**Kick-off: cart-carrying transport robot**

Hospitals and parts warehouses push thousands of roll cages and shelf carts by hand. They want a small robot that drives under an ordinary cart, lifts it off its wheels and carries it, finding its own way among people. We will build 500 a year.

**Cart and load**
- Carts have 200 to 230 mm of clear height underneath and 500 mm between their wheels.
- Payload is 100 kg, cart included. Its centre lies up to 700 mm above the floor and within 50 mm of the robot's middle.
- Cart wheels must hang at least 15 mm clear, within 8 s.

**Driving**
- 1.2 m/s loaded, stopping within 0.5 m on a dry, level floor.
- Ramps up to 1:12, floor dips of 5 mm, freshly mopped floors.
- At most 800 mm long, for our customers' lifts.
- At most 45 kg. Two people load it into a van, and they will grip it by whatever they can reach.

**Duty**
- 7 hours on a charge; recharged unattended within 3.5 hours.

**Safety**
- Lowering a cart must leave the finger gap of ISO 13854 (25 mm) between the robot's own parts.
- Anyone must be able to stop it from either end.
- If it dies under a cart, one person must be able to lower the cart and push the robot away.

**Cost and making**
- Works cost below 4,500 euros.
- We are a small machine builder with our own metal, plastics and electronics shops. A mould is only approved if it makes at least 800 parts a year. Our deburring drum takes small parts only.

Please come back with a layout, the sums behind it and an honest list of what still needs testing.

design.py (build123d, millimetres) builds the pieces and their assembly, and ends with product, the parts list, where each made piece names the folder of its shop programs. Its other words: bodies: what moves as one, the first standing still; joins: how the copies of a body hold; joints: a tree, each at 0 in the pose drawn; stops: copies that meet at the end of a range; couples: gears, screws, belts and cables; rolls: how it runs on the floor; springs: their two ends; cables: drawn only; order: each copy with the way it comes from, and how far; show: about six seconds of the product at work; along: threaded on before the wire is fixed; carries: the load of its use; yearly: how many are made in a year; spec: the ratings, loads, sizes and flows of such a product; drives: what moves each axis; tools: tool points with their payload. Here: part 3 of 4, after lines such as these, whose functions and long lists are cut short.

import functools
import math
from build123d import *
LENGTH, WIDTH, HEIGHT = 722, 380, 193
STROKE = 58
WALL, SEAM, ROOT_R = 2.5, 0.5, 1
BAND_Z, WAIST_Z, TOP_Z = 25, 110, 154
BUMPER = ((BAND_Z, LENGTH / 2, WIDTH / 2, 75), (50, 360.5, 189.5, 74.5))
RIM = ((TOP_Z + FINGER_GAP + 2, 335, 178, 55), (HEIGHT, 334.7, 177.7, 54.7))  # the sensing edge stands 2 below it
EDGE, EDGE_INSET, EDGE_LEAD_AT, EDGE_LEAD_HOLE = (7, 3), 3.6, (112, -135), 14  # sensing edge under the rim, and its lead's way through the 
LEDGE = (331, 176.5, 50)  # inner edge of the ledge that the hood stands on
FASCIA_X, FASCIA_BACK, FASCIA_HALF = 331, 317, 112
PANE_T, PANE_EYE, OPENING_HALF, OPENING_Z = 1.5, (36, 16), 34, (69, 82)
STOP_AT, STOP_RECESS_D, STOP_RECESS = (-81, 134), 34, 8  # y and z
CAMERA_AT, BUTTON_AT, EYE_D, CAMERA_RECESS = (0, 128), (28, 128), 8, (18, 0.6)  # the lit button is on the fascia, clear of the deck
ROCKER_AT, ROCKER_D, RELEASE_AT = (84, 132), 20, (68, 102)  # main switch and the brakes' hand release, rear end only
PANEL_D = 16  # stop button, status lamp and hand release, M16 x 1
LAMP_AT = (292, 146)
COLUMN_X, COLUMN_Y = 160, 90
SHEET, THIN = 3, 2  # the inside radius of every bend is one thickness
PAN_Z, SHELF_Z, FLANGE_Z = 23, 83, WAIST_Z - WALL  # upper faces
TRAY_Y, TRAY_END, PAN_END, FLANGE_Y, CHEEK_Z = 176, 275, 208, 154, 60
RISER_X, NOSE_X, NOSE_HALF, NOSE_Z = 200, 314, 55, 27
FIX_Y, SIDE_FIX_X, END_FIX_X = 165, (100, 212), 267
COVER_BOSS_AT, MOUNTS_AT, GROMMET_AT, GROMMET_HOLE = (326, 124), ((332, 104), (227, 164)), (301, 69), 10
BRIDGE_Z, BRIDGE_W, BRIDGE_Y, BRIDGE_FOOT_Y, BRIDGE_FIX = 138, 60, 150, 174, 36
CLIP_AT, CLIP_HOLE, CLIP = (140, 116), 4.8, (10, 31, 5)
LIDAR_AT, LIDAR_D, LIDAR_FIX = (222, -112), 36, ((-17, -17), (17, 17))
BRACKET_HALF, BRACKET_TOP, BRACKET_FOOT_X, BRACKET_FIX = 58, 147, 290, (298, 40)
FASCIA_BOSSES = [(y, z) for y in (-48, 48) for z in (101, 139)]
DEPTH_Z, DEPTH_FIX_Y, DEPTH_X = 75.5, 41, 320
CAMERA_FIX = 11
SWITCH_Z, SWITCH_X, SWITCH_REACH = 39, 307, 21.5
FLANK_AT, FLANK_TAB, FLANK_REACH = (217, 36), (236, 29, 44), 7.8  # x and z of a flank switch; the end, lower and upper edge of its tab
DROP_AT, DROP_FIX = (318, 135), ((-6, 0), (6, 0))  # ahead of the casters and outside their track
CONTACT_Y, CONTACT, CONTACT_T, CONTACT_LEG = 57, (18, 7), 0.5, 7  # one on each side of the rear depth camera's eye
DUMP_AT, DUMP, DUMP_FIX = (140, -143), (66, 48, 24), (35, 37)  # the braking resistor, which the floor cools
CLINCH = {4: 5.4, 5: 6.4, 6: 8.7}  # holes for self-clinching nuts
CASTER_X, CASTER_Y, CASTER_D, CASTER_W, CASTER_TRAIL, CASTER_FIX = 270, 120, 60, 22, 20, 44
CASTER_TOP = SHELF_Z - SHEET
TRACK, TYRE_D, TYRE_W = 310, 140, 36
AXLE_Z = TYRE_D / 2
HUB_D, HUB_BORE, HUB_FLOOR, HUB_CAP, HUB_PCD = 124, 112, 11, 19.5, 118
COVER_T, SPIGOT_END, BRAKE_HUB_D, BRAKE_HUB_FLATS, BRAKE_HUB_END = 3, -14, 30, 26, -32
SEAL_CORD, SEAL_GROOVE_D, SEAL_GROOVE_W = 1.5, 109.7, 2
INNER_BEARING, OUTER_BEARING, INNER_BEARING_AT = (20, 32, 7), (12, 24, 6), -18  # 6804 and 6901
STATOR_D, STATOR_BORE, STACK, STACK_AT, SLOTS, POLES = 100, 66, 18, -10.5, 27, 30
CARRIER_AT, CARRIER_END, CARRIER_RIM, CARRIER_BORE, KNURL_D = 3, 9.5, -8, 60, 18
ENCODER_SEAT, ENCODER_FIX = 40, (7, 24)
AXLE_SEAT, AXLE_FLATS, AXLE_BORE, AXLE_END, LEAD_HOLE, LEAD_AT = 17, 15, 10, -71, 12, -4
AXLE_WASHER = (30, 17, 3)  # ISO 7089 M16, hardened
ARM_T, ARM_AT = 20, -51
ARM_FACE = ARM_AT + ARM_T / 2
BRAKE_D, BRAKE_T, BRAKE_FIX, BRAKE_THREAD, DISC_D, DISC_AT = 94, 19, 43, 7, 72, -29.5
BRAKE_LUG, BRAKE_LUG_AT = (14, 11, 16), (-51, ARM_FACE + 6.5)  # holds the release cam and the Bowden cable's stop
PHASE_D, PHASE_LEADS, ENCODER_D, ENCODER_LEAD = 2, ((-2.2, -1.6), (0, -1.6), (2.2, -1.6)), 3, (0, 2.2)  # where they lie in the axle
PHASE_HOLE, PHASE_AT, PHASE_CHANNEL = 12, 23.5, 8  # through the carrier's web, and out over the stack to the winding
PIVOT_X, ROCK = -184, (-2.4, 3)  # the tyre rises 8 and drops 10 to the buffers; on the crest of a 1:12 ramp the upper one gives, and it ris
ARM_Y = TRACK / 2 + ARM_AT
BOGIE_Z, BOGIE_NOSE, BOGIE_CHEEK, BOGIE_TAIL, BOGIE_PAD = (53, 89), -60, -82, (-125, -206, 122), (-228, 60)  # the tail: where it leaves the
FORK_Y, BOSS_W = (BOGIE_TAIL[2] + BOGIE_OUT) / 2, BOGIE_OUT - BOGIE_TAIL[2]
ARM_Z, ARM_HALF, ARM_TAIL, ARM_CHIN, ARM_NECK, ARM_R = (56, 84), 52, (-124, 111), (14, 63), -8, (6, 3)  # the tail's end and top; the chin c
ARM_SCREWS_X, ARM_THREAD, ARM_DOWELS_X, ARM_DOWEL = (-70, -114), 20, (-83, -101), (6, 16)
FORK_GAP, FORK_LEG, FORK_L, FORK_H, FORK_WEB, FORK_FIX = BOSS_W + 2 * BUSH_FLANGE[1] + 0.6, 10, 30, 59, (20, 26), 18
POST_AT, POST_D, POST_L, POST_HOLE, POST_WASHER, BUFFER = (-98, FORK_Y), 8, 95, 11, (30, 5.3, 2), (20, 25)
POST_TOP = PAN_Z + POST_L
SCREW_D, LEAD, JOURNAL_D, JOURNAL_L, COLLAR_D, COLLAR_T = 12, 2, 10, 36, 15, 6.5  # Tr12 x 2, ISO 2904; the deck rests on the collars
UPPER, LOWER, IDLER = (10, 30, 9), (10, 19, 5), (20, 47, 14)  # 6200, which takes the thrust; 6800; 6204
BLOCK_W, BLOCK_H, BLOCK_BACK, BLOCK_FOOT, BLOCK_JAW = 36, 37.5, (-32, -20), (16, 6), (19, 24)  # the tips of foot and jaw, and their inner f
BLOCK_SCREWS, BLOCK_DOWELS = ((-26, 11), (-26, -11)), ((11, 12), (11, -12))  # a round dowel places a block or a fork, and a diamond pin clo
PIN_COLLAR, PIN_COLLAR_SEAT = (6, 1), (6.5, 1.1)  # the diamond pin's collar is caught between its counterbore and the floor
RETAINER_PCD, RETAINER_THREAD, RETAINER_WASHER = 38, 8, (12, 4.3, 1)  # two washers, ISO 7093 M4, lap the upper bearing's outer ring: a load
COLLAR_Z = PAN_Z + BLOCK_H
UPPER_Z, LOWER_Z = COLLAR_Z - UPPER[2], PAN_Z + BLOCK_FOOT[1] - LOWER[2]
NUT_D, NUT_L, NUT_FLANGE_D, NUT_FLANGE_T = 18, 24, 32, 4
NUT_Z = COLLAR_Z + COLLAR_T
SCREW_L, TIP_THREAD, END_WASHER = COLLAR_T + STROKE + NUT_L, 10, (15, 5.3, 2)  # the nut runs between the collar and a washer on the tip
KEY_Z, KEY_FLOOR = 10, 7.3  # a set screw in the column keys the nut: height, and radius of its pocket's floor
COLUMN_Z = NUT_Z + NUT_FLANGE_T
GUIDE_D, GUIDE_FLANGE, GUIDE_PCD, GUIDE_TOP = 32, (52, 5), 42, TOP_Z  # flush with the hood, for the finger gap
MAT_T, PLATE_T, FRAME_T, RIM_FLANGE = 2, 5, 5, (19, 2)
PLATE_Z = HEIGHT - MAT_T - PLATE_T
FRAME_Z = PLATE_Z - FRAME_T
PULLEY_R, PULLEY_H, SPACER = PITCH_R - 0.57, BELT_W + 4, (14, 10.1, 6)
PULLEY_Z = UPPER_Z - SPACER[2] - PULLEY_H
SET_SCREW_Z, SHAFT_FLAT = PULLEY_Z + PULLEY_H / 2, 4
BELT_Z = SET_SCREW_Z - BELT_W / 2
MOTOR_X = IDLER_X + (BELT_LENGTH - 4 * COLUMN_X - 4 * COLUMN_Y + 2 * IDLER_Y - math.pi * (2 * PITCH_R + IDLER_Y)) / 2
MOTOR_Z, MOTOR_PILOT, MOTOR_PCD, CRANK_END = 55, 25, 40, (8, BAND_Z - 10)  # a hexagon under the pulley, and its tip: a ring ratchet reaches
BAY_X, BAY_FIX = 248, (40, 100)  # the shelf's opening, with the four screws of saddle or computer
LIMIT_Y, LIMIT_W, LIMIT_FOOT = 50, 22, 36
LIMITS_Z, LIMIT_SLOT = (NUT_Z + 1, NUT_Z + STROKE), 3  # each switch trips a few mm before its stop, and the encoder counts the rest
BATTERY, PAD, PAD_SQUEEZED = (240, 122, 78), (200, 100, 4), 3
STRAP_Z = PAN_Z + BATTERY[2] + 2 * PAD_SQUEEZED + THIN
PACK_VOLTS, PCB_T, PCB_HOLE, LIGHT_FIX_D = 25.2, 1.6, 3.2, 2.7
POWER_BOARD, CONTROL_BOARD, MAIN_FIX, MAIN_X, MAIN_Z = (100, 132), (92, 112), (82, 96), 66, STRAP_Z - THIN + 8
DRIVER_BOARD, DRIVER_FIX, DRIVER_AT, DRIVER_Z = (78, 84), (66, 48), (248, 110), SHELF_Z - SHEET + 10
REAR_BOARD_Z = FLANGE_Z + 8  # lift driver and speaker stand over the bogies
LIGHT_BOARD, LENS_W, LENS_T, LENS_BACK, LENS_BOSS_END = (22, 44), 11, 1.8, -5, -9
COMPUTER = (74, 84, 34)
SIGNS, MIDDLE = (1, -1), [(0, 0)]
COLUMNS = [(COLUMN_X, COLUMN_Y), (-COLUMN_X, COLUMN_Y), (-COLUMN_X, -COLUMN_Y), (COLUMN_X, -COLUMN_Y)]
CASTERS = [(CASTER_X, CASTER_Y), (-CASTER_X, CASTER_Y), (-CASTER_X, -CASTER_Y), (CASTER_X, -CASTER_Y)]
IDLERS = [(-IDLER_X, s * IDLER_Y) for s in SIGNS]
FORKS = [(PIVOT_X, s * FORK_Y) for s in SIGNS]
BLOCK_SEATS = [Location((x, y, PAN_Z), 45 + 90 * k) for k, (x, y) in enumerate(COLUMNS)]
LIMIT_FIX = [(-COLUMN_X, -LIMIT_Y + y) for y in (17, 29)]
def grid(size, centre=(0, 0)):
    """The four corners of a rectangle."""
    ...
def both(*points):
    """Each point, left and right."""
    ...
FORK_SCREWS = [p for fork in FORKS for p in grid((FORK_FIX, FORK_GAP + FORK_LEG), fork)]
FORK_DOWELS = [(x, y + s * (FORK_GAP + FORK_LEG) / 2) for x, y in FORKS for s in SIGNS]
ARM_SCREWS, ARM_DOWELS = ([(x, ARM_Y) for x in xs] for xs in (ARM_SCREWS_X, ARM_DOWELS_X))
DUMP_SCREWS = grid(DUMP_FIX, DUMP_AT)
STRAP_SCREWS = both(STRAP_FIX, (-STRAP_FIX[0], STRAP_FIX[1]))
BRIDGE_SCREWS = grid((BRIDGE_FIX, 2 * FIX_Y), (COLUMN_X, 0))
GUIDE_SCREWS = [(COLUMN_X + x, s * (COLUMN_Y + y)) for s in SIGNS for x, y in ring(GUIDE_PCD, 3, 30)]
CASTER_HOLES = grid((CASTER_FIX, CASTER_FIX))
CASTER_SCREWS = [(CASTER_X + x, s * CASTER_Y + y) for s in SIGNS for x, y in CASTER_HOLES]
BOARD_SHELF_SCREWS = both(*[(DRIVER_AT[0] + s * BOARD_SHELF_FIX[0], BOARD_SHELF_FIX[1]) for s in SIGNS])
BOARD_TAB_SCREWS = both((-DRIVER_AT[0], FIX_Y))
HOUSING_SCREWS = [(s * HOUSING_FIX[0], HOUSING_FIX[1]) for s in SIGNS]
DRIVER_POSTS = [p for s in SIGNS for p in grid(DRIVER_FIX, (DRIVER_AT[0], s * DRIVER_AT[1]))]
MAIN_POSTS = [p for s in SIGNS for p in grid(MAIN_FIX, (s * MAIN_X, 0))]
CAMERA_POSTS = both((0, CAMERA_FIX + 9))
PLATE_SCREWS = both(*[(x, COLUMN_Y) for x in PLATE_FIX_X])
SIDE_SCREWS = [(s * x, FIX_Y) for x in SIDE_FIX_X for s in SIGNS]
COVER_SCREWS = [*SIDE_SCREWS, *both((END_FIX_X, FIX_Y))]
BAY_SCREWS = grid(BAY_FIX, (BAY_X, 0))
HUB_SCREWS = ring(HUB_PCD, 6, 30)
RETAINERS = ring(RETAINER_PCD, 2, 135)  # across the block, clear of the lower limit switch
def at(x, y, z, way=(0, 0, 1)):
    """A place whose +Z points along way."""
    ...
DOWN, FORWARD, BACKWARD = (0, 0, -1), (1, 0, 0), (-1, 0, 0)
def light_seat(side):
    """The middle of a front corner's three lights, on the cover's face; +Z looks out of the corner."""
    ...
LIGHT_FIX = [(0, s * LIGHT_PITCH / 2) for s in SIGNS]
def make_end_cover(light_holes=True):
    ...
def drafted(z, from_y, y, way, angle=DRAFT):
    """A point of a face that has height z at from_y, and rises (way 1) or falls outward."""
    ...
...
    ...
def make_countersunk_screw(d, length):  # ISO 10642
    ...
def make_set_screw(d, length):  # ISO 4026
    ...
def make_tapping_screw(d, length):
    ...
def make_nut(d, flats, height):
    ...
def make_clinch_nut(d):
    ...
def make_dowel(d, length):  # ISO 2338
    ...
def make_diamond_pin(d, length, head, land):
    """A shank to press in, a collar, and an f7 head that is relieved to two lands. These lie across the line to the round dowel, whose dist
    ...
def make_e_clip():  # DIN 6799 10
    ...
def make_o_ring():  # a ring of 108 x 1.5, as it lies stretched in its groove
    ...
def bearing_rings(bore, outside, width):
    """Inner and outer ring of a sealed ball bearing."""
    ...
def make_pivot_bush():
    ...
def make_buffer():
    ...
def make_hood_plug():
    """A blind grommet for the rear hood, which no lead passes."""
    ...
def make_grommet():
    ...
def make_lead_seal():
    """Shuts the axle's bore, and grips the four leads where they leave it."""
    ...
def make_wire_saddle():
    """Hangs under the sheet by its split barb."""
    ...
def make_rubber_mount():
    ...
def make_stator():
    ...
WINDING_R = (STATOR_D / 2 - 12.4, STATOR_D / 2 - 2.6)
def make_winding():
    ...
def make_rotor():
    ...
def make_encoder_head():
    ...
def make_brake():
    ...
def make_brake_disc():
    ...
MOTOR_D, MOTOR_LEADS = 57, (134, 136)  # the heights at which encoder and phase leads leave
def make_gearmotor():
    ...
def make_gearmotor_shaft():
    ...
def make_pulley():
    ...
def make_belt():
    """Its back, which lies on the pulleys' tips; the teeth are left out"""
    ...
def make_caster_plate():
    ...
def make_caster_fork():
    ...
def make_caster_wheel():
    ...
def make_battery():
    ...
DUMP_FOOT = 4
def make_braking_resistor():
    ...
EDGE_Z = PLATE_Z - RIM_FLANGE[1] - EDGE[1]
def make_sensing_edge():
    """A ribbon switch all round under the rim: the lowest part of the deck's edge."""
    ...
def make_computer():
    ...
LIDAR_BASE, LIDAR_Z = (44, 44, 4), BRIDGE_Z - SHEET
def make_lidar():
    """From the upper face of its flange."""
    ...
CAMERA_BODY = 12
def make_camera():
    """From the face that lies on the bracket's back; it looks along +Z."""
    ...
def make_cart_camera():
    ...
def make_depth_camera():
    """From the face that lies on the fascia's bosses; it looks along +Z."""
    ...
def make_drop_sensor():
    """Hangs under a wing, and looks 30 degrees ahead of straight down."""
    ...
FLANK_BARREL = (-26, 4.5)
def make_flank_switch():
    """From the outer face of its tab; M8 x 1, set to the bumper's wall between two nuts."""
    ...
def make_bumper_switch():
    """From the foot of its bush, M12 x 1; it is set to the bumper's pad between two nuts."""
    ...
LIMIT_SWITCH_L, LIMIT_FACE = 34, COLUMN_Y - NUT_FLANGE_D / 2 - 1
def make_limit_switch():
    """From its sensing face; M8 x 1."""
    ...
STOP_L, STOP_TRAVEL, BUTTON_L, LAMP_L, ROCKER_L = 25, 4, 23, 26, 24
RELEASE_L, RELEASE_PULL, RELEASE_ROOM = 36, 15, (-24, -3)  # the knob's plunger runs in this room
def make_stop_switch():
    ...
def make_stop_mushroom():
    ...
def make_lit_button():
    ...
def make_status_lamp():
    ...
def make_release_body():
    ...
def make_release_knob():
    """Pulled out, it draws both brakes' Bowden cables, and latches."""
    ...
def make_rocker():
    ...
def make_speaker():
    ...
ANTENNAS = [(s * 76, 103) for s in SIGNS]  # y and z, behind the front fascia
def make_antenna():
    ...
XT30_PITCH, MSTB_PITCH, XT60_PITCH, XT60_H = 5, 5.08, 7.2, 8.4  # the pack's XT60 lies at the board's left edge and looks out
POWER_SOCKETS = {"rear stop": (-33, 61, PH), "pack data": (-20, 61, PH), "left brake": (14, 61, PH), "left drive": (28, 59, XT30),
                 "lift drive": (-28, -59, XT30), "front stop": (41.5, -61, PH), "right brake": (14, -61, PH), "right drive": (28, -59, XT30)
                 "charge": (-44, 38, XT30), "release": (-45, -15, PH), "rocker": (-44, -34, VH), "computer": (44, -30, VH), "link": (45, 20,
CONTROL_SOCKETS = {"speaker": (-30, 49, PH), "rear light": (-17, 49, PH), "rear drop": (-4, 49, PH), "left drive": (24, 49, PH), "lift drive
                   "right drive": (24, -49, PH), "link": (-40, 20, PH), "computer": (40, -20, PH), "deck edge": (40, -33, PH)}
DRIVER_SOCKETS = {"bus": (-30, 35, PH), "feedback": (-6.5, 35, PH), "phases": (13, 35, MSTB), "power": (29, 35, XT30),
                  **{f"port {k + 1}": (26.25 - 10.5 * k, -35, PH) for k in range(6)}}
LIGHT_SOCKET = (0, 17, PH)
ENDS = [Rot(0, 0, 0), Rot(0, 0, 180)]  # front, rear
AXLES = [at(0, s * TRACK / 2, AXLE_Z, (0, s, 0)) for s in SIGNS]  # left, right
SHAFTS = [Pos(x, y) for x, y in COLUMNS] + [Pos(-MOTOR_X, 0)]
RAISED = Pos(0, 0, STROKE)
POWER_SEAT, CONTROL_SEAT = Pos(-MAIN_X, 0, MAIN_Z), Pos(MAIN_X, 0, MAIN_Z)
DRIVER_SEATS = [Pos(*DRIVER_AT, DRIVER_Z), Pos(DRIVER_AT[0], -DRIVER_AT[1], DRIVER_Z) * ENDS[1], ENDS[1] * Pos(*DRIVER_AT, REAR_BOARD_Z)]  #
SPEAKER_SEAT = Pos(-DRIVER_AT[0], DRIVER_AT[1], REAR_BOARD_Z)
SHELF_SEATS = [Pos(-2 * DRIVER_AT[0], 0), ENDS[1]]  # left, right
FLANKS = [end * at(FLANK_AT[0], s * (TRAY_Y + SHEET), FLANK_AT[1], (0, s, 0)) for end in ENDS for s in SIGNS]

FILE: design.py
DROP_SEATS = [end * Pos(x, y, SHELF_Z - SHEET) for end in ENDS for x, y in both(DROP_AT)]
LIGHT_SEATS = [end * Location(light_seat(side)) for end in ENDS for side in SIGNS]
LIGHT_BOARD_Z = LENS_BOSS_END - PCB_T
STOP_FLOOR = FASCIA_X - STOP_RECESS


def on(seats, points, z=0, way=(0, 0, 1)):
    """Places at the points of each seat."""
    return [seat * at(x, y, z, way) for seat in seats for x, y in points]


def facing(ends, points, x, way=FORWARD):
    """Places at (y, z) on an upright face of each end."""
    return [end * at(x, y, z, way) for end in ends for y, z in points]


ONCE, REAR = ENDS[:1], ENDS[1:]


# ================================================================ cables
def socket(seat, where):
    x, y, height = where
    return (seat * Pos(x, y, PCB_T + height)).position


def over(point, z):
    return Vector(point.X, point.Y, z)


def cable(d, colour, *corners, rides=None, riding=0, bend=None):
    """A cable through its corners, each rounded with 3.3 diameters or with its own bend radius. The first corners may ride on a moving body."""
    points = [Vector(p) for p in corners]
    ways = [(b - a).normalized() for a, b in zip(points, points[1:])]
    through = [(0, points[0], ways[0])]
    for k, (corner, before, after) in enumerate(zip(points[1:], ways, ways[1:]), 1):
        back = (bend or 3.3 * d) * math.tan(math.radians(before.get_angle(after)) / 2)
        through += [(k, corner - before * back, before), (k, corner + after * back, after)]
    through.append((len(ways), points[-1], ways[-1]))
    kept = [spot for k, spot in enumerate(through) if k == 0 or (spot[1] - through[k - 1][1]).length > 0.5]
    return {"d": d, "finish": f"{colour} plastic",
            "through": [[rides if k < riding else "chassis", [round(v, 2) for v in p], [round(v, 3) for v in way]] for k, p, way in kept]}


def twin(*corners, spread=0):
    """The two cores of a lamp's lead, side by side; at their ends they may spread to terminals so far apart."""
    points = [Vector(p) for p in corners]
    shifts = [Vector(0.5, 0.5, 0.6)] * len(points)
    for end, near in ((0, 1), (-1, -2)):  # both cores end on the same face
        way = (points[near] - points[end]).normalized()
        shifts[end] = shifts[end] - way * shifts[end].dot(way)
    if spread:
        shifts[0] = shifts[-1] = Vector(spread / 2, 0, 0)
    return [cable(1.2, colour, *[p + s * shift for p, shift in zip(points, shifts)]) for s, colour in zip(SIGNS, ("white", "black"))]


def down_to(mouth, z):
    return over(mouth, z), mouth


def up_from(mouth, z):
    return mouth, over(mouth, z)


LOOM_Z, UPPER_LOOM_Z, SIDE_LANE, INNER_LANE = 142, 146, CLIP_AT[1], 70  # over the guide bridges; outside the columns; inside them
BOWDEN_R = 30  # the least bend of the steel-lined conduit
FEED_D, POLES_OF_FEED = 3, ((-1, "black"), (1, "red"))  # 1.5 mm2
PHASE_COLOURS = ("blue", "yellow", "green")  # 1 mm2

def drive_cables(k):
    """Supply and bus of one wheel's driver, its leads to stator and encoder, and the brake's lead and Bowden cable."""
    side, name = SIGNS[k], ("left", "right")[k]
    lane, bogie, axle = side * SIDE_LANE, f"{name} bogie", AXLES[k]
    feed, brake = (socket(POWER_SEAT, POWER_SOCKETS[f"{name} {use}"]) for use in ("drive", "brake"))
    bus = socket(CONTROL_SEAT, CONTROL_SOCKETS[f"{name} drive"])

    def into(port, z, pin=0):
        end = socket(DRIVER_SEATS[k], DRIVER_SOCKETS[port]) + Vector(side * pin, 0, 0)
        return (end.X, lane, z), *down_to(end, z)

    def through_axle(inside, y, rise_x, z):
        inside = [(axle * Pos(p)).position for p in inside]
        x, _, height = inside[-1]
        return *inside, (x, side * y, height), (rise_x, side * y, height), (rise_x, side * y, z), (rise_x, lane, z)

    leads, on_stack = [], STACK_AT + STACK + PHASE_D / 2 + 0.1
    for pin, (x, y), colour in zip((-1, 0, 1), PHASE_LEADS, PHASE_COLOURS):
        inside = [(x, -math.sqrt(WINDING_R[0] ** 2 - x ** 2), on_stack), (x, -PHASE_AT - 1.5, on_stack), (x, 6.5 - PHASE_AT, LEAD_AT), (x, y, LEAD_AT)]
        leads.append(cable(PHASE_D, colour, *through_axle(inside, 70.4 + x, 54, 113.7 - x), *into("phases", 113.7 - x, pin * MSTB_PITCH), rides=bogie, riding=5))
    for pole, colour in POLES_OF_FEED:
        pin, high, low = feed + Vector(pole * XT30_PITCH / 2, 0, 0), LOOM_Z - 2 - 2 * pole, 122.5 - 1.7 * pole
        leads.append(cable(FEED_D, colour, *up_from(pin, high), (pin.X, lane, high), (10, lane, high), (60, lane, low), *into("power", low, pole * XT30_PITCH / 2)))
    inside = [(ENCODER_LEAD[0], y, LEAD_AT + 1) for y in (ENCODER_FIX[1] - 5, ENCODER_LEAD[1])]
    brake_y, bowden_y, bowden_z = side * (TRACK / 2 + BRAKE_LUG_AT[1]), 70.5, RELEASE_AT[1] - 2
    lug_x, knob_y = BRAKE_LUG_AT[0] - 2, side * 2.5 - RELEASE_AT[0]
    across = [(-207, bowden_y, bowden_z), (-207, knob_y, bowden_z)] if side > 0 else []
    return leads + [
        cable(ENCODER_D, "grey", *through_axle(inside, 75.2, 40, 108), *into("feedback", 108), rides=bogie, riding=3),
        cable(3, "blue", *up_from(bus, 137), (bus.X, side * 80, 137), (bus.X, lane, 128), *into("bus", 128)),
        cable(2.5, "black", (0, brake_y, AXLE_Z + BRAKE_D / 2), (0, brake_y, 126), (0, side * 82, 130), (brake.X, side * 82, 132), *down_to(brake, 132), rides=bogie, riding=2),
        cable(4, "black", (lug_x, brake_y, AXLE_Z + BRAKE_LUG[2] / 2), (lug_x, brake_y, 130), (-120, side * 92, 130), (-142, side * bowden_y, bowden_z),
              *across, (RELEASE_L - FASCIA_X, knob_y, bowden_z), rides=bogie, riding=1, bend=BOWDEN_R)]


def light_lead(seat):
    """From a corner light up, and in behind the fascia."""
    start, bend = ((seat * Pos(*LIGHT_SOCKET[:2], LIGHT_BOARD_Z - LIGHT_SOCKET[2] - z)).position for z in (0, 10))
    return start, bend, over(bend, 116), (math.copysign(309, start.X), math.copysign(INNER_LANE, start.Y), 116)


def drop_lead(end, side, z):
    """From a drop sensor up through the shelf's grommet."""
    x, y = GROMMET_AT[0] + 1.1, side * GROMMET_AT[1]
    return [(end * Pos(p)).position for p in ((312, side * (DROP_AT[1] - 6), 74), (312, side * 88, 74), (x, y, 66), (x, y, z))]


def end_cables(k):
    """One end's stop button and its three bumper switches, in one lead to the power board; and its left drop sensor and light, lit button and lamp, to the nearest driver."""
    end, driver = ENDS[k], DRIVER_SEATS[2 * k]
    turned = lambda *points: [(end * Pos(p)).position for p in points]

    def port(n, z):
        """From the inner side, and up past the board's edge where that stands higher than the lead."""
        mouth = socket(driver, DRIVER_SOCKETS[f"port {n}"])
        top, aside_y = mouth.Z + 7.4, math.copysign(60 if k else 66, mouth.Y)
        return (mouth.X, aside_y, z), *([(mouth.X, aside_y, top)] if z < top - 13 else []), *down_to(mouth, max(z, top))

    grommet_x, grommet_y, (stop_y, stop_z), stop_x = GROMMET_AT[0] - 1.1, -GROMMET_AT[1], STOP_AT, STOP_FLOOR - STOP_L
    loop = socket(POWER_SEAT, POWER_SOCKETS[("front stop", "rear stop")[k]])
    flank_x, flank_z = FLANK_AT
    flanks = [cable(2, "yellow", *turned(*[(x, s * y, z) for x, y, z in (
        (flank_x, TRAY_Y + SHEET + FLANK_BARREL[0], flank_z), (flank_x, 145, flank_z), (209, 132, flank_z), (209, 76, flank_z), (209, 76, 74), (230, 60, 74),
        (296, 60, 74), (296, 14, 74), (296, 14, SWITCH_Z + 9))])) for s in SIGNS]
    (lamp_x, lamp_y), drop_z = LAMP_AT, 92 if k else 106
    slack = [(lamp_x, lamp_y, 119), (lamp_x, 125, 119), (lamp_x, 125, UPPER_LOOM_Z), (228, 125, UPPER_LOOM_Z), (228, 105, UPPER_LOOM_Z),
             (284, 105, UPPER_LOOM_Z), (284, 85, UPPER_LOOM_Z)]  # 200 mm to spare: the hood lifts off the columns before it is unplugged
    return flanks + [
        cable(2, "yellow", *turned((grommet_x, -22, SWITCH_Z), (grommet_x, grommet_y, SWITCH_Z), (grommet_x, grommet_y, 92), (301, stop_y, 104), (301, stop_y, stop_z - 7.5))),
        cable(2.5, "yellow", *turned((stop_x, stop_y, stop_z), (285, stop_y, stop_z), (250, -abs(loop.Y), 132)), *down_to(loop, 132)),
        cable(2, "green", *drop_lead(end, 1, drop_z), *(port(1, drop_z) if k else down_to(socket(driver, DRIVER_SOCKETS["port 1"]), drop_z))),
        *twin(*light_lead(LIGHT_SEATS[2 * k]), *turned((290, 54, 116)), *port(2, 116)),
        cable(2, "green", *turned((FASCIA_X - BUTTON_L, *BUTTON_AT), (297, *BUTTON_AT), (297, 48, BUTTON_AT[1]), (265, 48, BUTTON_AT[1])), *port(3, BUTTON_AT[1])),
        *twin(*turned((lamp_x, lamp_y, TOP_Z - LAMP_L), *slack), *down_to(socket(driver, DRIVER_SOCKETS["port 4"]), UPPER_LOOM_Z), spread=4)]


def other_cables():
    power = {name: socket(POWER_SEAT, where) for name, where in POWER_SOCKETS.items()}
    control = {name: socket(CONTROL_SEAT, where) for name, where in CONTROL_SOCKETS.items()}
    right = {name: socket(DRIVER_SEATS[1], where) for name, where in DRIVER_SOCKETS.items()}
    lift = {name: socket(DRIVER_SEATS[2], where) for name, where in DRIVER_SOCKETS.items()}
    computer = lambda y, z=LOOM_Z, x=220: down_to(Vector(x, y, SHELF_Z + COMPUTER[2]), z)
    by_the_lane = lambda mouth, z: ((-205, INNER_LANE, z), (mouth.X, INNER_LANE, z), *down_to(mouth, z))
    off_the_motor = lambda mouth, z: ((mouth.X, -math.sqrt(MOTOR_D ** 2 / 4 - (mouth.X + MOTOR_X) ** 2), z), *down_to(mouth, z))
    lidar_y, lidar_z, limit_y = -LIDAR_AT[1] - LIDAR_BASE[1] / 2, LIDAR_Z - LIDAR_BASE[2] / 2, LIMIT_SWITCH_L - LIMIT_FACE
    pack_y, plug_z, computer_x = BATTERY[1] / 2, MAIN_Z + PCB_T + XT60_H / 2, BAY_X + COMPUTER[0] / 2
    leads = [cable(PHASE_D, colour, *off_the_motor(lift["phases"] - Vector(pin * MSTB_PITCH, 0, 0), MOTOR_LEADS[1])) for pin, colour in zip((-1, 0, 1), PHASE_COLOURS)]
    for pole, colour in POLES_OF_FEED:
        x = -MAIN_X + pole * XT60_PITCH / 2
        leads.append(cable(4.2, colour, (x, pack_y, 60), (x, 80, 60), (x, 80, plug_z), (x, POWER_BOARD[1] / 2, plug_z)))  # 4 mm2
        pin = power["charge"] + Vector(0, pole * XT30_PITCH / 2, 0)
        tab = (ENDS[1] * Location(SILL) * Pos(-pole * (CONTACT_Y + CONTACT[0] / 2), 0, PANE_T + 2 - CONTACT_LEG)).position
        leads.append(cable(FEED_D, colour, tab, (-323, tab.Y, tab.Z), (-323, tab.Y, 92), (-323, pole * 26, 98), (-297, pin.Y, 98), (-297, pin.Y, LOOM_Z), *down_to(pin, LOOM_Z)))
        shift = Vector(pole * XT30_PITCH / 2, 0, 0)
        pin, end, y = power["lift drive"] + shift, lift["power"] - shift, -53 + 2 * pole
        leads.append(cable(FEED_D, colour, *up_from(pin, LOOM_Z), (-110, y, LOOM_Z), (end.X, y, LOOM_Z), *down_to(end, LOOM_Z)))
        pin, x, y, end = power["resistor"] + shift, 94 + 2 * pole, -81 + 2 * pole, Vector(DUMP_AT[0] - DUMP[0] / 2, DUMP_AT[1] + 5 * pole, PAN_Z + DUMP[2] / 2)
        leads.append(cable(FEED_D, colour, *up_from(pin, UPPER_LOOM_Z), (pin.X, y, UPPER_LOOM_Z), (x, y, UPPER_LOOM_Z), (x, end.Y, UPPER_LOOM_Z), (x, end.Y, end.Z), end))
    (edge_x, edge_y), edge_z, release_z = EDGE_LEAD_AT, EDGE_Z + STROKE + EDGE[1] / 2, RELEASE_AT[1] + 3.5
    return leads + [
        # from the deck down through the hood it is a coiled cord, 77 to 135 long, and drawn straight
        cable(2, "yellow", (edge_x, EDGE_INSET + EDGE[0] - RIM[0][2], edge_z), (edge_x, edge_y, edge_z), (edge_x, edge_y, 98), (edge_x, -72, 98), (edge_x, -72, 137),
              *down_to(control["deck edge"], 137), rides="deck", riding=2),
        cable(3, "grey", *off_the_motor(lift["feedback"], MOTOR_LEADS[0])),
        cable(3, "grey", (power["pack data"].X, pack_y, 86), (power["pack data"].X, 82, 86), (power["pack data"].X, 82, 137), *down_to(power["pack data"], 137)),
        cable(3, "blue", *up_from(control["lift drive"], UPPER_LOOM_Z), (lift["bus"].X, control["lift drive"].Y, UPPER_LOOM_Z), *down_to(lift["bus"], UPPER_LOOM_Z)),
        cable(3, "brown", *up_from(power["rocker"], LOOM_Z), (-290, power["rocker"].Y, LOOM_Z), (-290, -ROCKER_AT[0], ROCKER_AT[1]), (ROCKER_L - FASCIA_X, -ROCKER_AT[0], ROCKER_AT[1])),
        cable(2, "yellow", *up_from(power["release"], LOOM_Z), (-140, -27, LOOM_Z), (-288, -27, LOOM_Z), (-288, -27, release_z), (-288, -RELEASE_AT[0], release_z),
              (RELEASE_L - FASCIA_X, -RELEASE_AT[0], release_z)),
        cable(4.5, "grey", *up_from(power["link"], 138), *down_to(control["link"], 138)),
        cable(4, "red", *up_from(power["computer"], LOOM_Z), *computer(power["computer"].Y)),
        cable(3, "black", *up_from(control["computer"], LOOM_Z), *computer(control["computer"].Y)),
        cable(3, "black", (15, 11, LOOM_Z), *computer(11)),
        cable(3, "black", (NOSE_X - CAMERA_BODY, *CAMERA_AT), *computer(0, CAMERA_AT[1], 281)),
        cable(3, "black", (CAMERA_BODY - NOSE_X, *CAMERA_AT), (-289, *CAMERA_AT), (-289, 31.5, LOOM_Z), *computer(31.5)),
        cable(3, "black", (DEPTH_X + 5, 0, DEPTH_Z + 5.5), (DEPTH_X + 5, 0, 101), (computer_x, 0, 101)),
        cable(3, "black", (-DEPTH_X - 5, 0, DEPTH_Z + 5.5), (-DEPTH_X - 5, 0, 105), (-283, 0, 105), (-283, -25, UPPER_LOOM_Z), *computer(-25, UPPER_LOOM_Z)),
        cable(3, "black", (LIDAR_AT[0] + 8, -lidar_y, lidar_z), (LIDAR_AT[0] + 8, -80, lidar_z), (LIDAR_AT[0] + 8, -66, LOOM_Z), *computer(-39.5, LOOM_Z, LIDAR_AT[0] + 8)),
        cable(3, "black", (-LIDAR_AT[0], lidar_y, lidar_z), (-LIDAR_AT[0], 80, lidar_z), (-LIDAR_AT[0], 60, UPPER_LOOM_Z), (-200, 26, UPPER_LOOM_Z), *computer(26, UPPER_LOOM_Z)),
        *[cable(1.2, "grey", (FASCIA_X - WALL - 1, y * 0.83, z), (306, y * 0.83, z), (294, y * 0.4, z), (computer_x, y * 0.4, z)) for y, z in ANTENNAS],
        cable(2, "green", *drop_lead(ENDS[0], -1, 106), *down_to(right["port 6"], 106)),
        *twin(*light_lead(LIGHT_SEATS[1]), *down_to(right["port 5"], 116)),
        cable(2, "green", *drop_lead(ENDS[1], -1, 120), (-250, INNER_LANE, 120), *by_the_lane(control["rear drop"], 129.7)),
        *twin(*light_lead(LIGHT_SEATS[3]), (-290, 64, 116), (-250, INNER_LANE, 116), *by_the_lane(control["rear light"], 127)),
        cable(2, "brown", (-220, 92, 124), (-200, 92, 124), (-200, 78, 132.2), (-190, INNER_LANE, 132.2), *by_the_lane(control["speaker"], 132.2)[1:]),
        cable(2, "yellow", (-COLUMN_X, limit_y, LIMITS_Z[0]), (-COLUMN_X, -30, LIMITS_Z[0]), (-180, -30, LIMITS_Z[0]), (-194, -50, LIMITS_Z[0]), (-194, -50, 130.5), *down_to(lift["port 6"], 130.5)),
        cable(2, "yellow", (-COLUMN_X, limit_y, LIMITS_Z[1]), (-COLUMN_X, -30, LIMITS_Z[1]), (-205, -30, LIMITS_Z[1]), *down_to(lift["port 5"], 130.5))]


# ================================================================ assembly
if __name__ == "__main__":
    side_cover, end_cover, hood, bumper, deck_rim = make_side_cover(), make_end_cover(), make_hood(), make_bumper(), make_deck_rim()
    m3x6, m3x8, m4x8, m5x10 = make_button_screw(3, 6), make_button_screw(3, 8), make_button_screw(4, 8), make_button_screw(5, 10)
    clinch = {d: make_clinch_nut(d) for d in CLINCH}
    m5x8, m5x12, m6x12 = make_button_screw(5, 8), make_button_screw(5, 12), make_button_screw(6, 12)
    small_tapping, tapping, m8_nut, standoff, dowel = make_tapping_screw(2.2, 6.5), make_tapping_screw(2.9, 9.5), make_nut(8, 13, 4), sleeve(STANDOFF_HOLE, 3, 8), make_dowel(DOWEL_D, 8)
    diamond_pin, pin_z = make_diamond_pin(DOWEL_D, 8, SHEET, 0.8), PIN_COLLAR_SEAT[1] - PIN_COLLAR[1] - SHEET
    upper, lower, idler, inner, outer = (bearing_rings(*size) for size in (UPPER, LOWER, IDLER, INNER_BEARING, OUTER_BEARING))
    caster_seats, idler_seats = [Pos(x, y) for x, y in CASTERS], [Pos(x, y) for x, y in IDLERS]
    pivots, columns = [at(PIVOT_X, s * FORK_Y, AXLE_Z, (0, s, 0)) for s in SIGNS], SHAFTS[:4]
    arms = [axle * Pos(0, 0, ARM_AT) for axle in AXLES]
    posts = [Pos(x, y) for x, y in both(POST_AT)]
    limits = [at(-COLUMN_X, -LIMIT_FACE, z, (0, 1, 0)) for z in LIMITS_Z]

    def each(places, piece):
        return [place * piece for place in places]

    assembly = Compound(children=[
        make_tray(),  # Tray-1
        *each(on(ENDS, COVER_SCREWS, FLANGE_Z - SHEET, DOWN), clinch[4]),  # Cover nut
        *each(on(ENDS, BRIDGE_SCREWS, FLANGE_Z - SHEET, DOWN), clinch[5]),  # Bridge nut
        *each(on(ONCE, STRAP_SCREWS, PAN_Z - SHEET, DOWN), clinch[5]),  # Strap nut
        make_cross_member(),  # Cross member-1
        ENDS[1] * make_rear_member(),  # Rear member-1
        *each(on(ONCE, CASTER_SCREWS, SHELF_Z), clinch[6]),  # Caster nut
        *each(on(ENDS, both(*MOUNTS_AT), SHELF_Z), clinch[4]),  # Mount nut
        *each(on(ENDS, BAY_SCREWS, SHELF_Z - SHEET, DOWN), clinch[5]),  # Bay nut
        *each(on(ONCE, DRIVER_POSTS, SHELF_Z - SHEET), sleeve(STANDOFF_HOLE, 3, 10)),  # Shelf standoff
        *each(on(ENDS, both(GROMMET_AT), SHELF_Z), make_grommet()),  # Grommet
        *each(caster_seats, make_caster_plate()),  # Caster plate
        *each(caster_seats, make_caster_fork()),  # Caster fork
        *each(on(caster_seats, [(-CASTER_TRAIL, 0)], CASTER_D / 2, (0, 1, 0)), make_caster_wheel()),  # Caster wheel
        *each(on(ONCE, CASTER_SCREWS, CASTER_TOP - 3, DOWN), make_button_screw(6, 10)),  # Caster screw
        *each(on(caster_seats[1:3], CASTER_HOLES, CASTER_TOP - 3, DOWN), m6x12),  # Rear caster screw

        *each(BLOCK_SEATS, make_bearing_block()),  # Bearing block
        *each(on(BLOCK_SEATS, BLOCK_DOWELS[:1], -SHEET), dowel),  # Dowel
        *each(on(BLOCK_SEATS, BLOCK_DOWELS[1:], pin_z), diamond_pin),  # Diamond pin
        *each(on(BLOCK_SEATS, BLOCK_SCREWS, -SHEET, DOWN), m5x12),  # Block screw
        *each(on(columns, MIDDLE, LOWER_Z), lower[0]),  # Lower bearing inner
        *each(on(columns, MIDDLE, LOWER_Z), lower[1]),  # Lower bearing outer
        *each(on(columns, MIDDLE, UPPER_Z), upper[0]),  # Upper bearing inner
        *each(on(columns, MIDDLE, UPPER_Z), upper[1]),  # Upper bearing outer
        *each(on(BLOCK_SEATS, RETAINERS, BLOCK_H), sleeve(*RETAINER_WASHER)),  # Retainer washer
        *each(on(BLOCK_SEATS, RETAINERS, BLOCK_H + RETAINER_WASHER[2]), m4x8),  # Retainer screw
        *each(on(columns, MIDDLE, PULLEY_Z + PULLEY_H), sleeve(*SPACER)),  # Spacer
        *each(on(columns, MIDDLE, COLLAR_Z), make_lead_screw()),  # Lead screw
        *each(on(SHAFTS, MIDDLE, PULLEY_Z), make_pulley()),  # Pulley
        *each(on(SHAFTS, [(0, SHAFT_FLAT + 8)], SET_SCREW_Z, (0, 1, 0)), make_set_screw(4, 8)),  # Pulley set screw
        Pos(0, 0, BELT_Z) * make_belt(),  # Belt-1
        *each(on(idler_seats, MIDDLE, PAN_Z), make_idler_post()),  # Idler post
        *each(on(idler_seats, MIDDLE, IDLER_Z), idler[0]),  # Idler inner
        *each(on(idler_seats, MIDDLE, IDLER_Z), idler[1]),  # Idler outer
        *each(on(idler_seats, MIDDLE, PAN_Z - SHEET, DOWN), m6x12),  # Idler screw
        Pos(-MOTOR_X, 0, MOTOR_Z) * make_motor_saddle(),  # Motor saddle-1
        Pos(-MOTOR_X, 0, MOTOR_Z) * make_gearmotor(),  # Lift gearmotor-1
        Pos(-MOTOR_X, 0, MOTOR_Z) * make_gearmotor_shaft(),  # Lift gearmotor shaft-1
        *each(on(SHAFTS[4:], MOTOR_SCREWS, MOTOR_Z - SHEET, DOWN), make_cap_screw(4, 10)),  # Gearmotor screw
        *each(on(ENDS, BAY_SCREWS, SHELF_Z + SHEET), m5x10),  # Bay screw
        Pos(-COLUMN_X, -LIMIT_Y, PAN_Z) * make_limit_bracket(),  # Limit bracket-1
        *each(on(ONCE, LIMIT_FIX, PAN_Z + THIN), m3x6),  # Limit bracket screw
        *each(limits, make_limit_switch()),  # Limit switch
        *each([limit * Pos(0, 0, LIMIT_FACE - LIMIT_Y + z) for limit in limits for z in (-4, THIN)], m8_nut),  # Limit switch nut
        *each(on(columns, MIDDLE, NUT_Z + STROKE), make_lift_nut()),  # Lift nut
        *each(on(columns, MIDDLE, COLUMN_Z + STROKE), make_column()),  # Column
        *each(on(columns, [(0, -KEY_FLOOR - 5)], COLUMN_Z + STROKE + KEY_Z, (0, -1, 0)), make_set_screw(3, 5)),  # Column set screw
        *each(on(columns, MIDDLE, COLLAR_Z + SCREW_L), sleeve(*END_WASHER)),  # End washer
        *each(on(columns, MIDDLE, COLLAR_Z + SCREW_L + END_WASHER[2]), m5x10),  # End screw
        *each(ENDS, make_guide_bridge()),  # Guide bridge
        *each(on(ENDS, HOOD_WELLS, BRIDGE_Z - SHEET, DOWN), clinch[4]),  # Hood nut
        *each(on(ONCE, both(CLIP_AT), BRIDGE_Z - SHEET), make_wire_saddle()),  # Wire saddle
        *each(on(ENDS, BRIDGE_SCREWS, FLANGE_Z + SHEET), m5x10),  # Bridge screw
        *each([Location((x, y, BRIDGE_Z), 0 if y > 0 else 180) for x, y in COLUMNS], make_guide_bush()),  # Guide bush
        *each(on(ENDS, GUIDE_SCREWS, BRIDGE_Z + GUIDE_FLANGE[1]), m3x8),  # Guide screw

        RAISED * Pos(0, 0, FRAME_Z) * make_lift_frame(),  # Lift frame-1
        RAISED * Pos(0, 0, PLATE_Z) * make_deck_plate(),  # Deck plate-1
        RAISED * Pos(0, 0, HEIGHT - MAT_T) * make_deck_mat(),  # Deck mat-1
        *each([RAISED * end for end in ENDS], deck_rim),  # Deck rim
        *each(on([RAISED], RIM_SCREWS, PLATE_Z - RIM_FLANGE[1], DOWN), m3x6),  # Rim screw
        RAISED * make_sensing_edge(),  # Sensing edge-1
        *each(on([RAISED], PLATE_SCREWS, HEIGHT - MAT_T - 0.03), make_countersunk_screw(6, 10)),  # Plate screw
        *each(on([RAISED], COLUMNS, HEIGHT - MAT_T - 0.03), make_countersunk_screw(6, 20)),  # Column screw

        *each(on(ONCE, FORKS, PAN_Z), make_arm_fork()),  # Arm fork
        *each(on(ONCE, FORK_SCREWS, PAN_Z - SHEET, DOWN), m5x12),  # Fork screw
        *each(on(ONCE, FORK_DOWELS[::2], PAN_Z - SHEET), dowel),  # Fork dowel
        *each(on(ONCE, FORK_DOWELS[1::2], PAN_Z + pin_z), diamond_pin),  # Fork diamond pin
        make_left_bogie(),  # Left bogie-1
        make_right_bogie(),  # Right bogie-1
        *each([pivot * at(0, 0, s * BOSS_W / 2, (0, 0, s)) for pivot in pivots for s in SIGNS], make_pivot_bush()),  # Pivot bush
        *each(on(pivots, MIDDLE, FORK_GAP / 2 + FORK_LEG, DOWN), make_pivot_pin()),  # Pivot pin
        *each(on(pivots, MIDDLE, FORK_GAP / 2 + FORK_LEG - PIN_GRIP - 0.05, DOWN), make_e_clip()),  # Pivot clip
        *each(on(posts, MIDDLE, PAN_Z), make_spring_post()),  # Spring post
        *each(on(posts, MIDDLE, PAN_Z) + on(posts, MIDDLE, POST_TOP - BUFFER[1]), make_buffer()),  # Buffer
        *each(on(posts, MIDDLE, BOGIE_Z[1]), make_bogie_spring()),  # Bogie spring
        *each(on(posts, MIDDLE, POST_TOP), sleeve(*POST_WASHER)),  # Post washer
        *each(on(posts, MIDDLE, PAN_Z - SHEET, DOWN) + on(posts, MIDDLE, POST_TOP + POST_WASHER[2]), m5x12),  # Post screw
        *each(on(ONCE, both((0, ARM_Y))), make_wheel_arm()),  # Wheel arm
        *each(on(ONCE, both(*ARM_DOWELS), BOGIE_Z[1] - 10), make_dowel(*ARM_DOWEL)),  # Arm dowel
        *each(on(ONCE, both(*ARM_SCREWS), ARM_TAIL[1]), make_cap_screw(8, 40)),  # Arm screw
        *each(ENDS, make_wheel_housing()),  # Wheel housing
        *each([end * at(x, TRAY_Y + SHEET, z, (0, 1, 0)) for end in ENDS for x, z in HOUSING_SCREWS], tapping),  # Housing screw
        *each(AXLES, make_axle()),  # Axle
        *each(on(AXLES, MIDDLE, ARM_FACE), sleeve(*AXLE_WASHER)),  # Axle washer
        *each(on(AXLES, MIDDLE, AXLE_END + 0.5), make_lead_seal()),  # Lead seal
        *each(on(arms, MIDDLE, -ARM_T / 2, DOWN), make_nut(16, 24, 8)),  # Axle nut
        *each([arm * at(0, s * (AXLE_FLATS / 2 + 6), 0, (0, s, 0)) for arm in arms for s in SIGNS], make_set_screw(6, 6)),  # Axle set screw
        *each(AXLES, make_brake()),  # Brake
        *each(AXLES, make_brake_disc()),  # Brake disc
        *each(on(arms, [(s * BRAKE_FIX, 0) for s in SIGNS], -ARM_T / 2, DOWN), make_cap_screw(4, 25)),  # Brake screw
        *each(AXLES, make_stator_carrier()),  # Stator carrier
        *each(AXLES, make_stator()),  # Stator
        *each(AXLES, make_winding()),  # Stator winding
        *each(AXLES, make_encoder_head()),  # Encoder head
        *each(on(AXLES, ENCODER_SCREWS, CARRIER_END - 0.04), make_countersunk_screw(3, 10)),  # Encoder screw
        *each(on(AXLES, MIDDLE, SPIGOT_END), sleeve(54, ENCODER_SEAT, 3)),  # Encoder ring
        *each(on(AXLES, MIDDLE, INNER_BEARING_AT), inner[0]),  # Inner wheel bearing inner
        *each(on(AXLES, MIDDLE, INNER_BEARING_AT), inner[1]),  # Inner wheel bearing outer

        *each(on(AXLES, MIDDLE, HUB_FLOOR), outer[0]),  # Outer wheel bearing inner
        *each(on(AXLES, MIDDLE, HUB_FLOOR), outer[1]),  # Outer wheel bearing outer
        *each(AXLES, make_rotor()),  # Rotor
        *each(AXLES, make_hub()),  # Hub
        *each(AXLES, make_hub_cover()),  # Hub cover
        *each(on(AXLES, MIDDLE, HUB_FACE + SEAL_GROOVE_W / 2), make_o_ring()),  # Hub seal
        *each(on(AXLES, HUB_SCREWS, HUB_FACE - COVER_T, DOWN), m3x8),  # Hub screw
        *each(AXLES, make_tyre()),  # Tyre

        *each([Pos(0, 0, PAN_Z), Pos(0, 0, STRAP_Z - THIN - PAD[2])], make_battery_pad()),  # Battery pad
        Pos(0, 0, PAN_Z + PAD_SQUEEZED) * make_battery(),  # Battery-1
        make_battery_strap(),  # Battery strap-1
        *each(on(ONCE, STRAP_SCREWS, PAN_Z + THIN), m5x8),  # Strap screw
        *each(on(ONCE, MAIN_POSTS + CAMERA_POSTS, STRAP_Z - THIN), standoff),  # Strap standoff
        POWER_SEAT * make_power_board(),  # Power board-1
        CONTROL_SEAT * make_control_board(),  # Control board-1
        *each(on(ONCE, MAIN_POSTS, MAIN_Z + PCB_T), m3x6),  # Main board screw
        Pos(0, 0, MAIN_Z) * make_cart_camera(),  # Cart camera-1
        *each(on(ONCE, CAMERA_POSTS, MAIN_Z + 3), m3x8),  # Cart camera screw
        *each(SHELF_SEATS, make_board_shelf()),  # Board shelf
        *each(on(SHELF_SEATS, grid(DRIVER_FIX, DRIVER_AT), FLANGE_Z), standoff),  # Rear standoff
        *each(on(REAR, BOARD_SHELF_SCREWS, SHELF_Z + THIN) + on(ONCE, BOARD_TAB_SCREWS, FLANGE_Z + THIN), m3x6),  # Board shelf screw
        *each(DRIVER_SEATS, make_driver_board()),  # Driver board
        SPEAKER_SEAT * make_speaker(),  # Speaker-1
        *each(on(ONCE, DRIVER_POSTS, DRIVER_Z + PCB_T) + on(REAR, DRIVER_POSTS, REAR_BOARD_Z + PCB_T), m3x6),  # Shelf board screw
        Pos(BAY_X, 0, SHELF_Z) * make_computer(),  # Computer-1
        Pos(*DUMP_AT, PAN_Z) * make_braking_resistor(),  # Braking resistor-1
        *each(on(ONCE, DUMP_SCREWS, PAN_Z - SHEET, DOWN), m4x8),  # Resistor screw
        *each(on(ENDS, [LIDAR_AT], LIDAR_Z), make_lidar()),  # Laser scanner
        *each(on(ENDS, LIDAR_SCREWS, BRIDGE_Z), m3x6),  # Scanner screw
        *each(facing(ENDS, [(0, SWITCH_Z)], SWITCH_X), make_bumper_switch()),  # Bumper switch
        *each(facing(ENDS, [(0, SWITCH_Z)], NOSE_X) + facing(ENDS, [(0, SWITCH_Z)], NOSE_X - SHEET, BACKWARD), make_nut(12, 14, 2)),  # Bumper switch nut
        *each(FLANKS, make_flank_switch()),  # Flank switch
        *each(FLANKS + on(FLANKS, MIDDLE, -SHEET, DOWN), m8_nut),  # Flank nut
        *each(DROP_SEATS, make_drop_sensor()),  # Drop sensor
        *each(on(DROP_SEATS, DROP_FIX, SHEET), m3x8),  # Drop sensor screw

        make_front_fascia(),  # Front fascia-1
        ENDS[1] * make_rear_fascia(),  # Rear fascia-1
        *each(ENDS, make_fascia_bracket()),  # Fascia bracket
        *each(facing(ENDS, FASCIA_BOSSES, NOSE_X, BACKWARD), tapping),  # Fascia screw
        *each(on(ENDS, both(BRACKET_FIX), SHELF_Z + THIN), m3x6),  # Bracket screw
        *each(facing(ENDS, [CAMERA_AT], NOSE_X), make_camera()),  # Camera
        *each(facing(ENDS, CAMERA_SCREWS, NOSE_X + THIN), m3x6),  # Camera screw
        *each(facing(ENDS, [BUTTON_AT], FASCIA_X), make_lit_button()),  # Lit button
        *each(facing(ENDS, [BUTTON_AT], FASCIA_X - WALL, BACKWARD), m8_nut),  # Button nut
        *each(facing(ENDS, [STOP_AT], STOP_FLOOR), make_stop_switch()),  # Stop switch
        *each(facing(ENDS, [STOP_AT], STOP_FLOOR), make_stop_mushroom()),  # Stop mushroom
        *each(facing(ENDS, [STOP_AT], STOP_FLOOR - WALL, BACKWARD) + on(ENDS, [LAMP_AT], TOP_Z - WALL, DOWN) + facing(REAR, [RELEASE_AT], FASCIA_X - WALL, BACKWARD), make_nut(PANEL_D, 19, 3)),  # Panel nut
        *each(facing(ENDS, [(0, DEPTH_Z)], DEPTH_X), make_depth_camera()),  # Depth camera
        *each(facing(ENDS, [(s * DEPTH_FIX_Y, DEPTH_Z) for s in SIGNS], DEPTH_X - 1.6, BACKWARD), small_tapping),  # Depth camera screw
        Location(SILL) * make_window(),  # Window-1
        ENDS[1] * Location(SILL) * make_contact_panel(),  # Contact panel-1
        *each(on([ENDS[1] * Location(SILL)], [(s * CONTACT_Y, 0) for s in SIGNS], PANE_T), make_charging_contact()),  # Charging contact
        ENDS[1] * at(FASCIA_X, *ROCKER_AT, FORWARD) * make_rocker(),  # Main switch-1
        ENDS[1] * at(FASCIA_X - WALL, *ROCKER_AT, BACKWARD) * make_nut(ROCKER_D, 24, 3),  # Main switch nut-1
        ENDS[1] * at(FASCIA_X, *RELEASE_AT, FORWARD) * make_release_body(),  # Release body-1
        ENDS[1] * at(FASCIA_X, *RELEASE_AT, FORWARD) * make_release_knob(),  # Release knob-1

        *each(ENDS, side_cover),  # Side cover
        *each(ENDS, end_cover),  # End cover
        *each(on(ENDS, SIDE_SCREWS, drafted(WAIST_Z, LEDGE[1], FIX_Y + 2, 1)[1]) + on(ENDS, both((END_FIX_X, FIX_Y)), WAIST_Z), m4x8),  # Cover screw
        *each(on(ENDS, both(COVER_BOSS_AT), SHELF_Z - SHEET, DOWN), make_tapping_screw(3.5, 13)),  # Cover boss screw
        *each(LIGHT_SEATS, make_light_lens()),  # Light lens
        *each(on(LIGHT_SEATS, MIDDLE, LIGHT_BOARD_Z), make_light_board()),  # Light board
        *each(on(LIGHT_SEATS, LIGHT_FIX, LIGHT_BOARD_Z, DOWN), small_tapping),  # Light screw
        *each(ENDS, bumper),  # Bumper
        *each(on(ENDS, both(*MOUNTS_AT), SHELF_Z - SHEET), make_rubber_mount()),  # Rubber mount
        *each(on(ENDS, both(*MOUNTS_AT), BUMPER[1][0] - WALL, DOWN), m4x8),  # Bumper screw
        *each(ENDS, hood),  # Hood
        *each(on(ENDS, HOOD_WELLS, BRIDGE_Z + WALL), m4x8),  # Hood screw
        *each(on(ENDS, [LAMP_AT], TOP_Z), make_status_lamp()),  # Status lamp
        ENDS[1] * Pos(*EDGE_LEAD_AT, TOP_Z) * make_hood_plug(),  # Hood plug-1
        *each(facing(ONCE, ANTENNAS, FASCIA_X - WALL), make_antenna()),  # Antenna
    ])


# ================================================================ product
GREY, BLACK, ZINC = "#8f9194 paint", "#101114 plastic", "zinc steel"
STEEL, ALUMINIUM = "mild steel S235", "aluminium 6061-T6"


def made(name, material, finish, **more):
    return {name: {"folder": name.lower().replace(" ", "_"), "material": material, "finish": finish, **more}}


def standard(size, *names):
    return {name: {"bought": size} for name in names}


def unit(name, bought, finish, grams, **more):
    return {name: {"bought": bought, "finish": finish, "grams": grams, **more}}


def thread(d, pitch, start, end, male=False):
    return {"male": male, "d": d, "pitch": pitch, "from": list(start), "to": list(end)}


def tapped(d, pitch, points, z0, z1):
    return [thread(d, pitch, (x, y, z0), (x, y, z1)) for x, y in points]


def shank(d, pitch, z0, z1):
    return [thread(d, pitch, (0, 0, z0), (0, 0, z1), male=True)]


def copies(name, count, group=0):
    """The copies of a piece that belong to one of several like groups."""
    return [f"{name}-{group * count + k + 1}" for k in range(count)]


def one(k, *names):
    return [f"{name}-{k + 1}" for name in names]


def put(names, way, travel, **more):
    return {"put": names, "from": list(way), "travel": travel, **more}


def aside(name, steps, way, travel):
    """A group that is built aside and then put in."""
    return [{"group": name, "steps": steps}, put([f"@{name}"], way, travel)]


UP = (0, 0, 1)
HUB_MOTOR = "frameless outer-rotor brushless motor 24 V 100 W, 6 N m, 100 x 18"
BRAKE = "spring-applied brake 24 V 20 W, 10 N m, 94 x 19, with a hand release for a Bowden cable"
ENCODER = "magnetic ring encoder 5 V, 4096 counts with Hall outputs"
GEARMOTOR = "brushless servo motor 24 V 100 W 3000 rpm with encoder, geared 10:1"
CASTER = "swivel castor 60 mm, crowned polyurethane tread, 60 kg"
DIAMOND_PIN = "diamond locating pin 4 x 8 with collar 6 x 1, hardened, press-fit shank, head 3 long"
STOP = "emergency stop button 16 mm, 2 NC, 24 V 2 A"
RELEASE = "latching pull knob 16 mm for two Bowden cables, with a switch, NC, 24 V 1 A"

pieces = {
    **made("Tray", STEEL, "black paint"), **made("Cross member", STEEL, "black paint"), **made("Rear member", STEEL, "black paint"),
    **made("Guide bridge", STEEL, ZINC), **made("Board shelf", STEEL, ZINC), **made("Wheel housing", "ABS", BLACK),
    **made("Battery strap", STEEL, ZINC), **made("Motor saddle", STEEL, ZINC), **made("Limit bracket", STEEL, ZINC), **made("Fascia bracket", STEEL, ZINC),
    **made("Lift frame", STEEL, "black paint"), **made("Deck plate", "aluminium 5052-H32", "aluminium"),
    **made("Deck mat", "rubber NBR", "#6e7277 rubber"), **made("Battery pad", "foam", "dark grey foam"),
    **made("Deck rim", "PC-ABS", BLACK), **made("Hood", "PC-ABS", BLACK), **made("End cover", "PC-ABS", GREY), **made("Side cover", "PC-ABS", GREY),
    **made("Bumper", "PC-ABS", "#7c7e80 plastic"), **made("Front fascia", "PC-ABS", "#222327 plastic"), **made("Rear fascia", "PC-ABS", "#222327 plastic"),
    **made("Window", "acrylic", "#1b2445 plastic"), **made("Contact panel", "ABS", BLACK), **made("Charging contact", "copper", "nickel"),
    **made("Light lens", "PC", "white plastic"),
    **made("Bearing block", "aluminium 6063-T6", "aluminium"), **made("Idler post", "free-cutting steel 11SMnPb30", ZINC),
    **made("Lead screw", "steel C45", "blackened steel", threads=shank(SCREW_D, LEAD, COLLAR_T + RELIEF_L, SCREW_L) + tapped(5, 0.8, MIDDLE, SCREW_L, SCREW_L - TIP_THREAD)),
    **made("Lift nut", "phosphor bronze", "bronze", threads=tapped(SCREW_D, LEAD, MIDDLE, 0, NUT_L)),
    **made("Column", "stainless steel 303", "stainless steel"), **made("Guide bush", "acetal (POM)", "black plastic"),
    **made("Arm fork", "aluminium 6063-T6", "aluminium"), **made("Pivot pin", "stainless steel 303", "stainless steel"),
    **made("Left bogie", ALUMINIUM, "aluminium"), **made("Right bogie", ALUMINIUM, "aluminium"), **made("Wheel arm", ALUMINIUM, "aluminium"),
    **made("Spring post", "stainless steel 303", "stainless steel"), **made("Bogie spring", "spring steel", "steel"),
    **made("Axle", "steel C45", "blackened steel"), **made("Stator carrier", ALUMINIUM, "aluminium"), **made("Hub", ALUMINIUM, "aluminium"),
    **made("Hub cover", ALUMINIUM, "aluminium"), **made("Tyre", "rubber NR", "black rubber"),
    **made("Power board", "FR4", "green plastic"), **made("Control board", "FR4", "green plastic"),
    **made("Driver board", "FR4", "green plastic"), **made("Light board", "FR4", "white plastic"),

    **unit("Stator", HUB_MOTOR, "steel", 440), **unit("Stator winding", HUB_MOTOR, "copper", 240), **unit("Rotor", HUB_MOTOR, "blackened steel", 270),
    **unit("Brake", BRAKE, "blackened steel", 700, threads=tapped(4, 0.7, [(s * BRAKE_FIX, 0) for s in SIGNS], ARM_FACE, ARM_FACE + BRAKE_THREAD)),
    **unit("Brake disc", BRAKE, "brown plastic", 28),
    **unit("Encoder head", ENCODER, "green plastic", 5, threads=tapped(3, 0.5, ENCODER_SCREWS, CARRIER_AT, CARRIER_AT - 6)),
    **unit("Encoder ring", ENCODER, "dark grey plastic", 14),
    **unit("Lift gearmotor", GEARMOTOR, "black paint", 1050, threads=tapped(4, 0.7, MOTOR_SCREWS, 0, 9)), **unit("Lift gearmotor shaft", GEARMOTOR, "steel", 30),
    **unit("Pulley", "timing pulley HTD 5M, 20 teeth, 14 between flanges, bore 10", "aluminium", 24, threads=[thread(4, 0.7, (0, 5, SET_SCREW_Z - PULLEY_Z), (0, 13, SET_SCREW_Z - PULLEY_Z))]),
    **unit("Belt", "timing belt HTD 5M, 12 x 1240, polyurethane with steel cords and a pinned finger joint", "black rubber", 60, material="TPU"),
    **unit("Diamond pin", DIAMOND_PIN, "steel", 0.8), **unit("Fork diamond pin", DIAMOND_PIN, "steel", 0.8),
    **unit("Spacer", "spacer ring 10 x 14 x 6", "steel", 4),
    **unit("Pivot bush", "flanged plain bush 12 x 16 x 12, sintered bronze", "bronze", 10),
    **unit("Buffer", "polyurethane ring buffer 20 x 25, to push on a rod of 8", "black rubber", 8, material="TPU"),
    **unit("Post washer", "large washer 5.3 x 30 x 2", ZINC, 11),
    **unit("Caster plate", CASTER, ZINC, 140), **unit("Caster fork", CASTER, ZINC, 130), **unit("Caster wheel", CASTER, "dark grey rubber", 90),
    **unit("Battery", "lithium-ion battery pack 25.2 V 30 Ah 30 A (7S6P, 21700) with protection board, thermistor, gauge and wake line", "blue plastic", 4700),
    **unit("Braking resistor", "aluminium-housed resistor 3.3 ohm 100 W with thermal fuse", "aluminium", 120, threads=tapped(4, 0.7, grid(DUMP_FIX), 0, DUMP_FOOT)),
    **unit("Sensing edge", "self-adhesive ribbon safety switch 7 x 3, four wires, 24 V 0.5 A, made up as a ring", "black rubber", 55, material="rubber"),
    **unit("Computer", "embedded computer 12 V 25 W with heat sink, fan and wireless card", "dark grey paint", 380),
    **unit("Laser scanner", "360 degree laser scanner 12 m, 5 V 1 W", "black plastic", 50, threads=tapped(3, 0.5, LIDAR_FIX, 0, -LIDAR_BASE[2])),
    **unit("Camera", "colour camera module, USB 5 V 1 W", "#9aa3b0 plastic", 20, threads=tapped(3, 0.5, [(0, s * CAMERA_FIX) for s in SIGNS], 0, -6)),
    **unit("Cart camera", "wide-angle camera module, USB 5 V 1 W", "black plastic", 40),
    **unit("Depth camera", "time-of-flight depth camera module, USB 5 V 2 W", "black plastic", 15),
    **unit("Drop sensor", "infrared drop sensor 12 V 0.1 W", "black plastic", 10, threads=tapped(3, 0.5, DROP_FIX, 0, -7)),
    **unit("Bumper switch", "panel plunger microswitch, NC, 24 V 1 A", "black plastic", 30, threads=shank(12, 1, 0, 13)),
    **unit("Flank switch", "plunger switch M8, NC, 24 V 0.5 A", "nickel", 10, threads=shank(8, 1, *FLANK_BARREL)),
    **unit("Limit switch", "inductive limit switch M8, 2 mm on all metals, 12 V 0.1 W", "nickel", 12, threads=shank(8, 1, 0, LIMIT_SWITCH_L)),
    **unit("Stop switch", STOP, "black plastic", 12, threads=shank(PANEL_D, 1, -14, 0)), **unit("Stop mushroom", STOP, "#c4161c plastic", 6),
    **unit("Lit button", "illuminated push button M8, 12 V 0.2 W", "white plastic", 4, threads=shank(EYE_D, 1, -10, 0)),
    **unit("Release body", RELEASE, "nickel", 30, threads=shank(PANEL_D, 1, -14, 0)), **unit("Release knob", RELEASE, "black plastic", 18),
    **unit("Panel nut", "panel nut M16 x 1", "nickel", 3, threads=tapped(PANEL_D, 1, MIDDLE, 0, 3)),
    **unit("Status lamp", "indicator lamp 16 mm, 12 V 0.2 W", "white plastic", 10, threads=shank(PANEL_D, 1, -14, 0)),
    **unit("Main switch", "round rocker switch M20, two poles, 24 V 10 A", "black plastic", 6, threads=shank(ROCKER_D, 1, -16, 0)),
    **unit("Main switch nut", "panel nut M20 x 1", "black plastic", 1, threads=tapped(ROCKER_D, 1, MIDDLE, 0, 3)),
    **unit("Speaker", "boxed speaker 8 ohm 2 W", "black plastic", 60), **unit("Antenna", "self-adhesive dual-band antenna", "black plastic", 1),
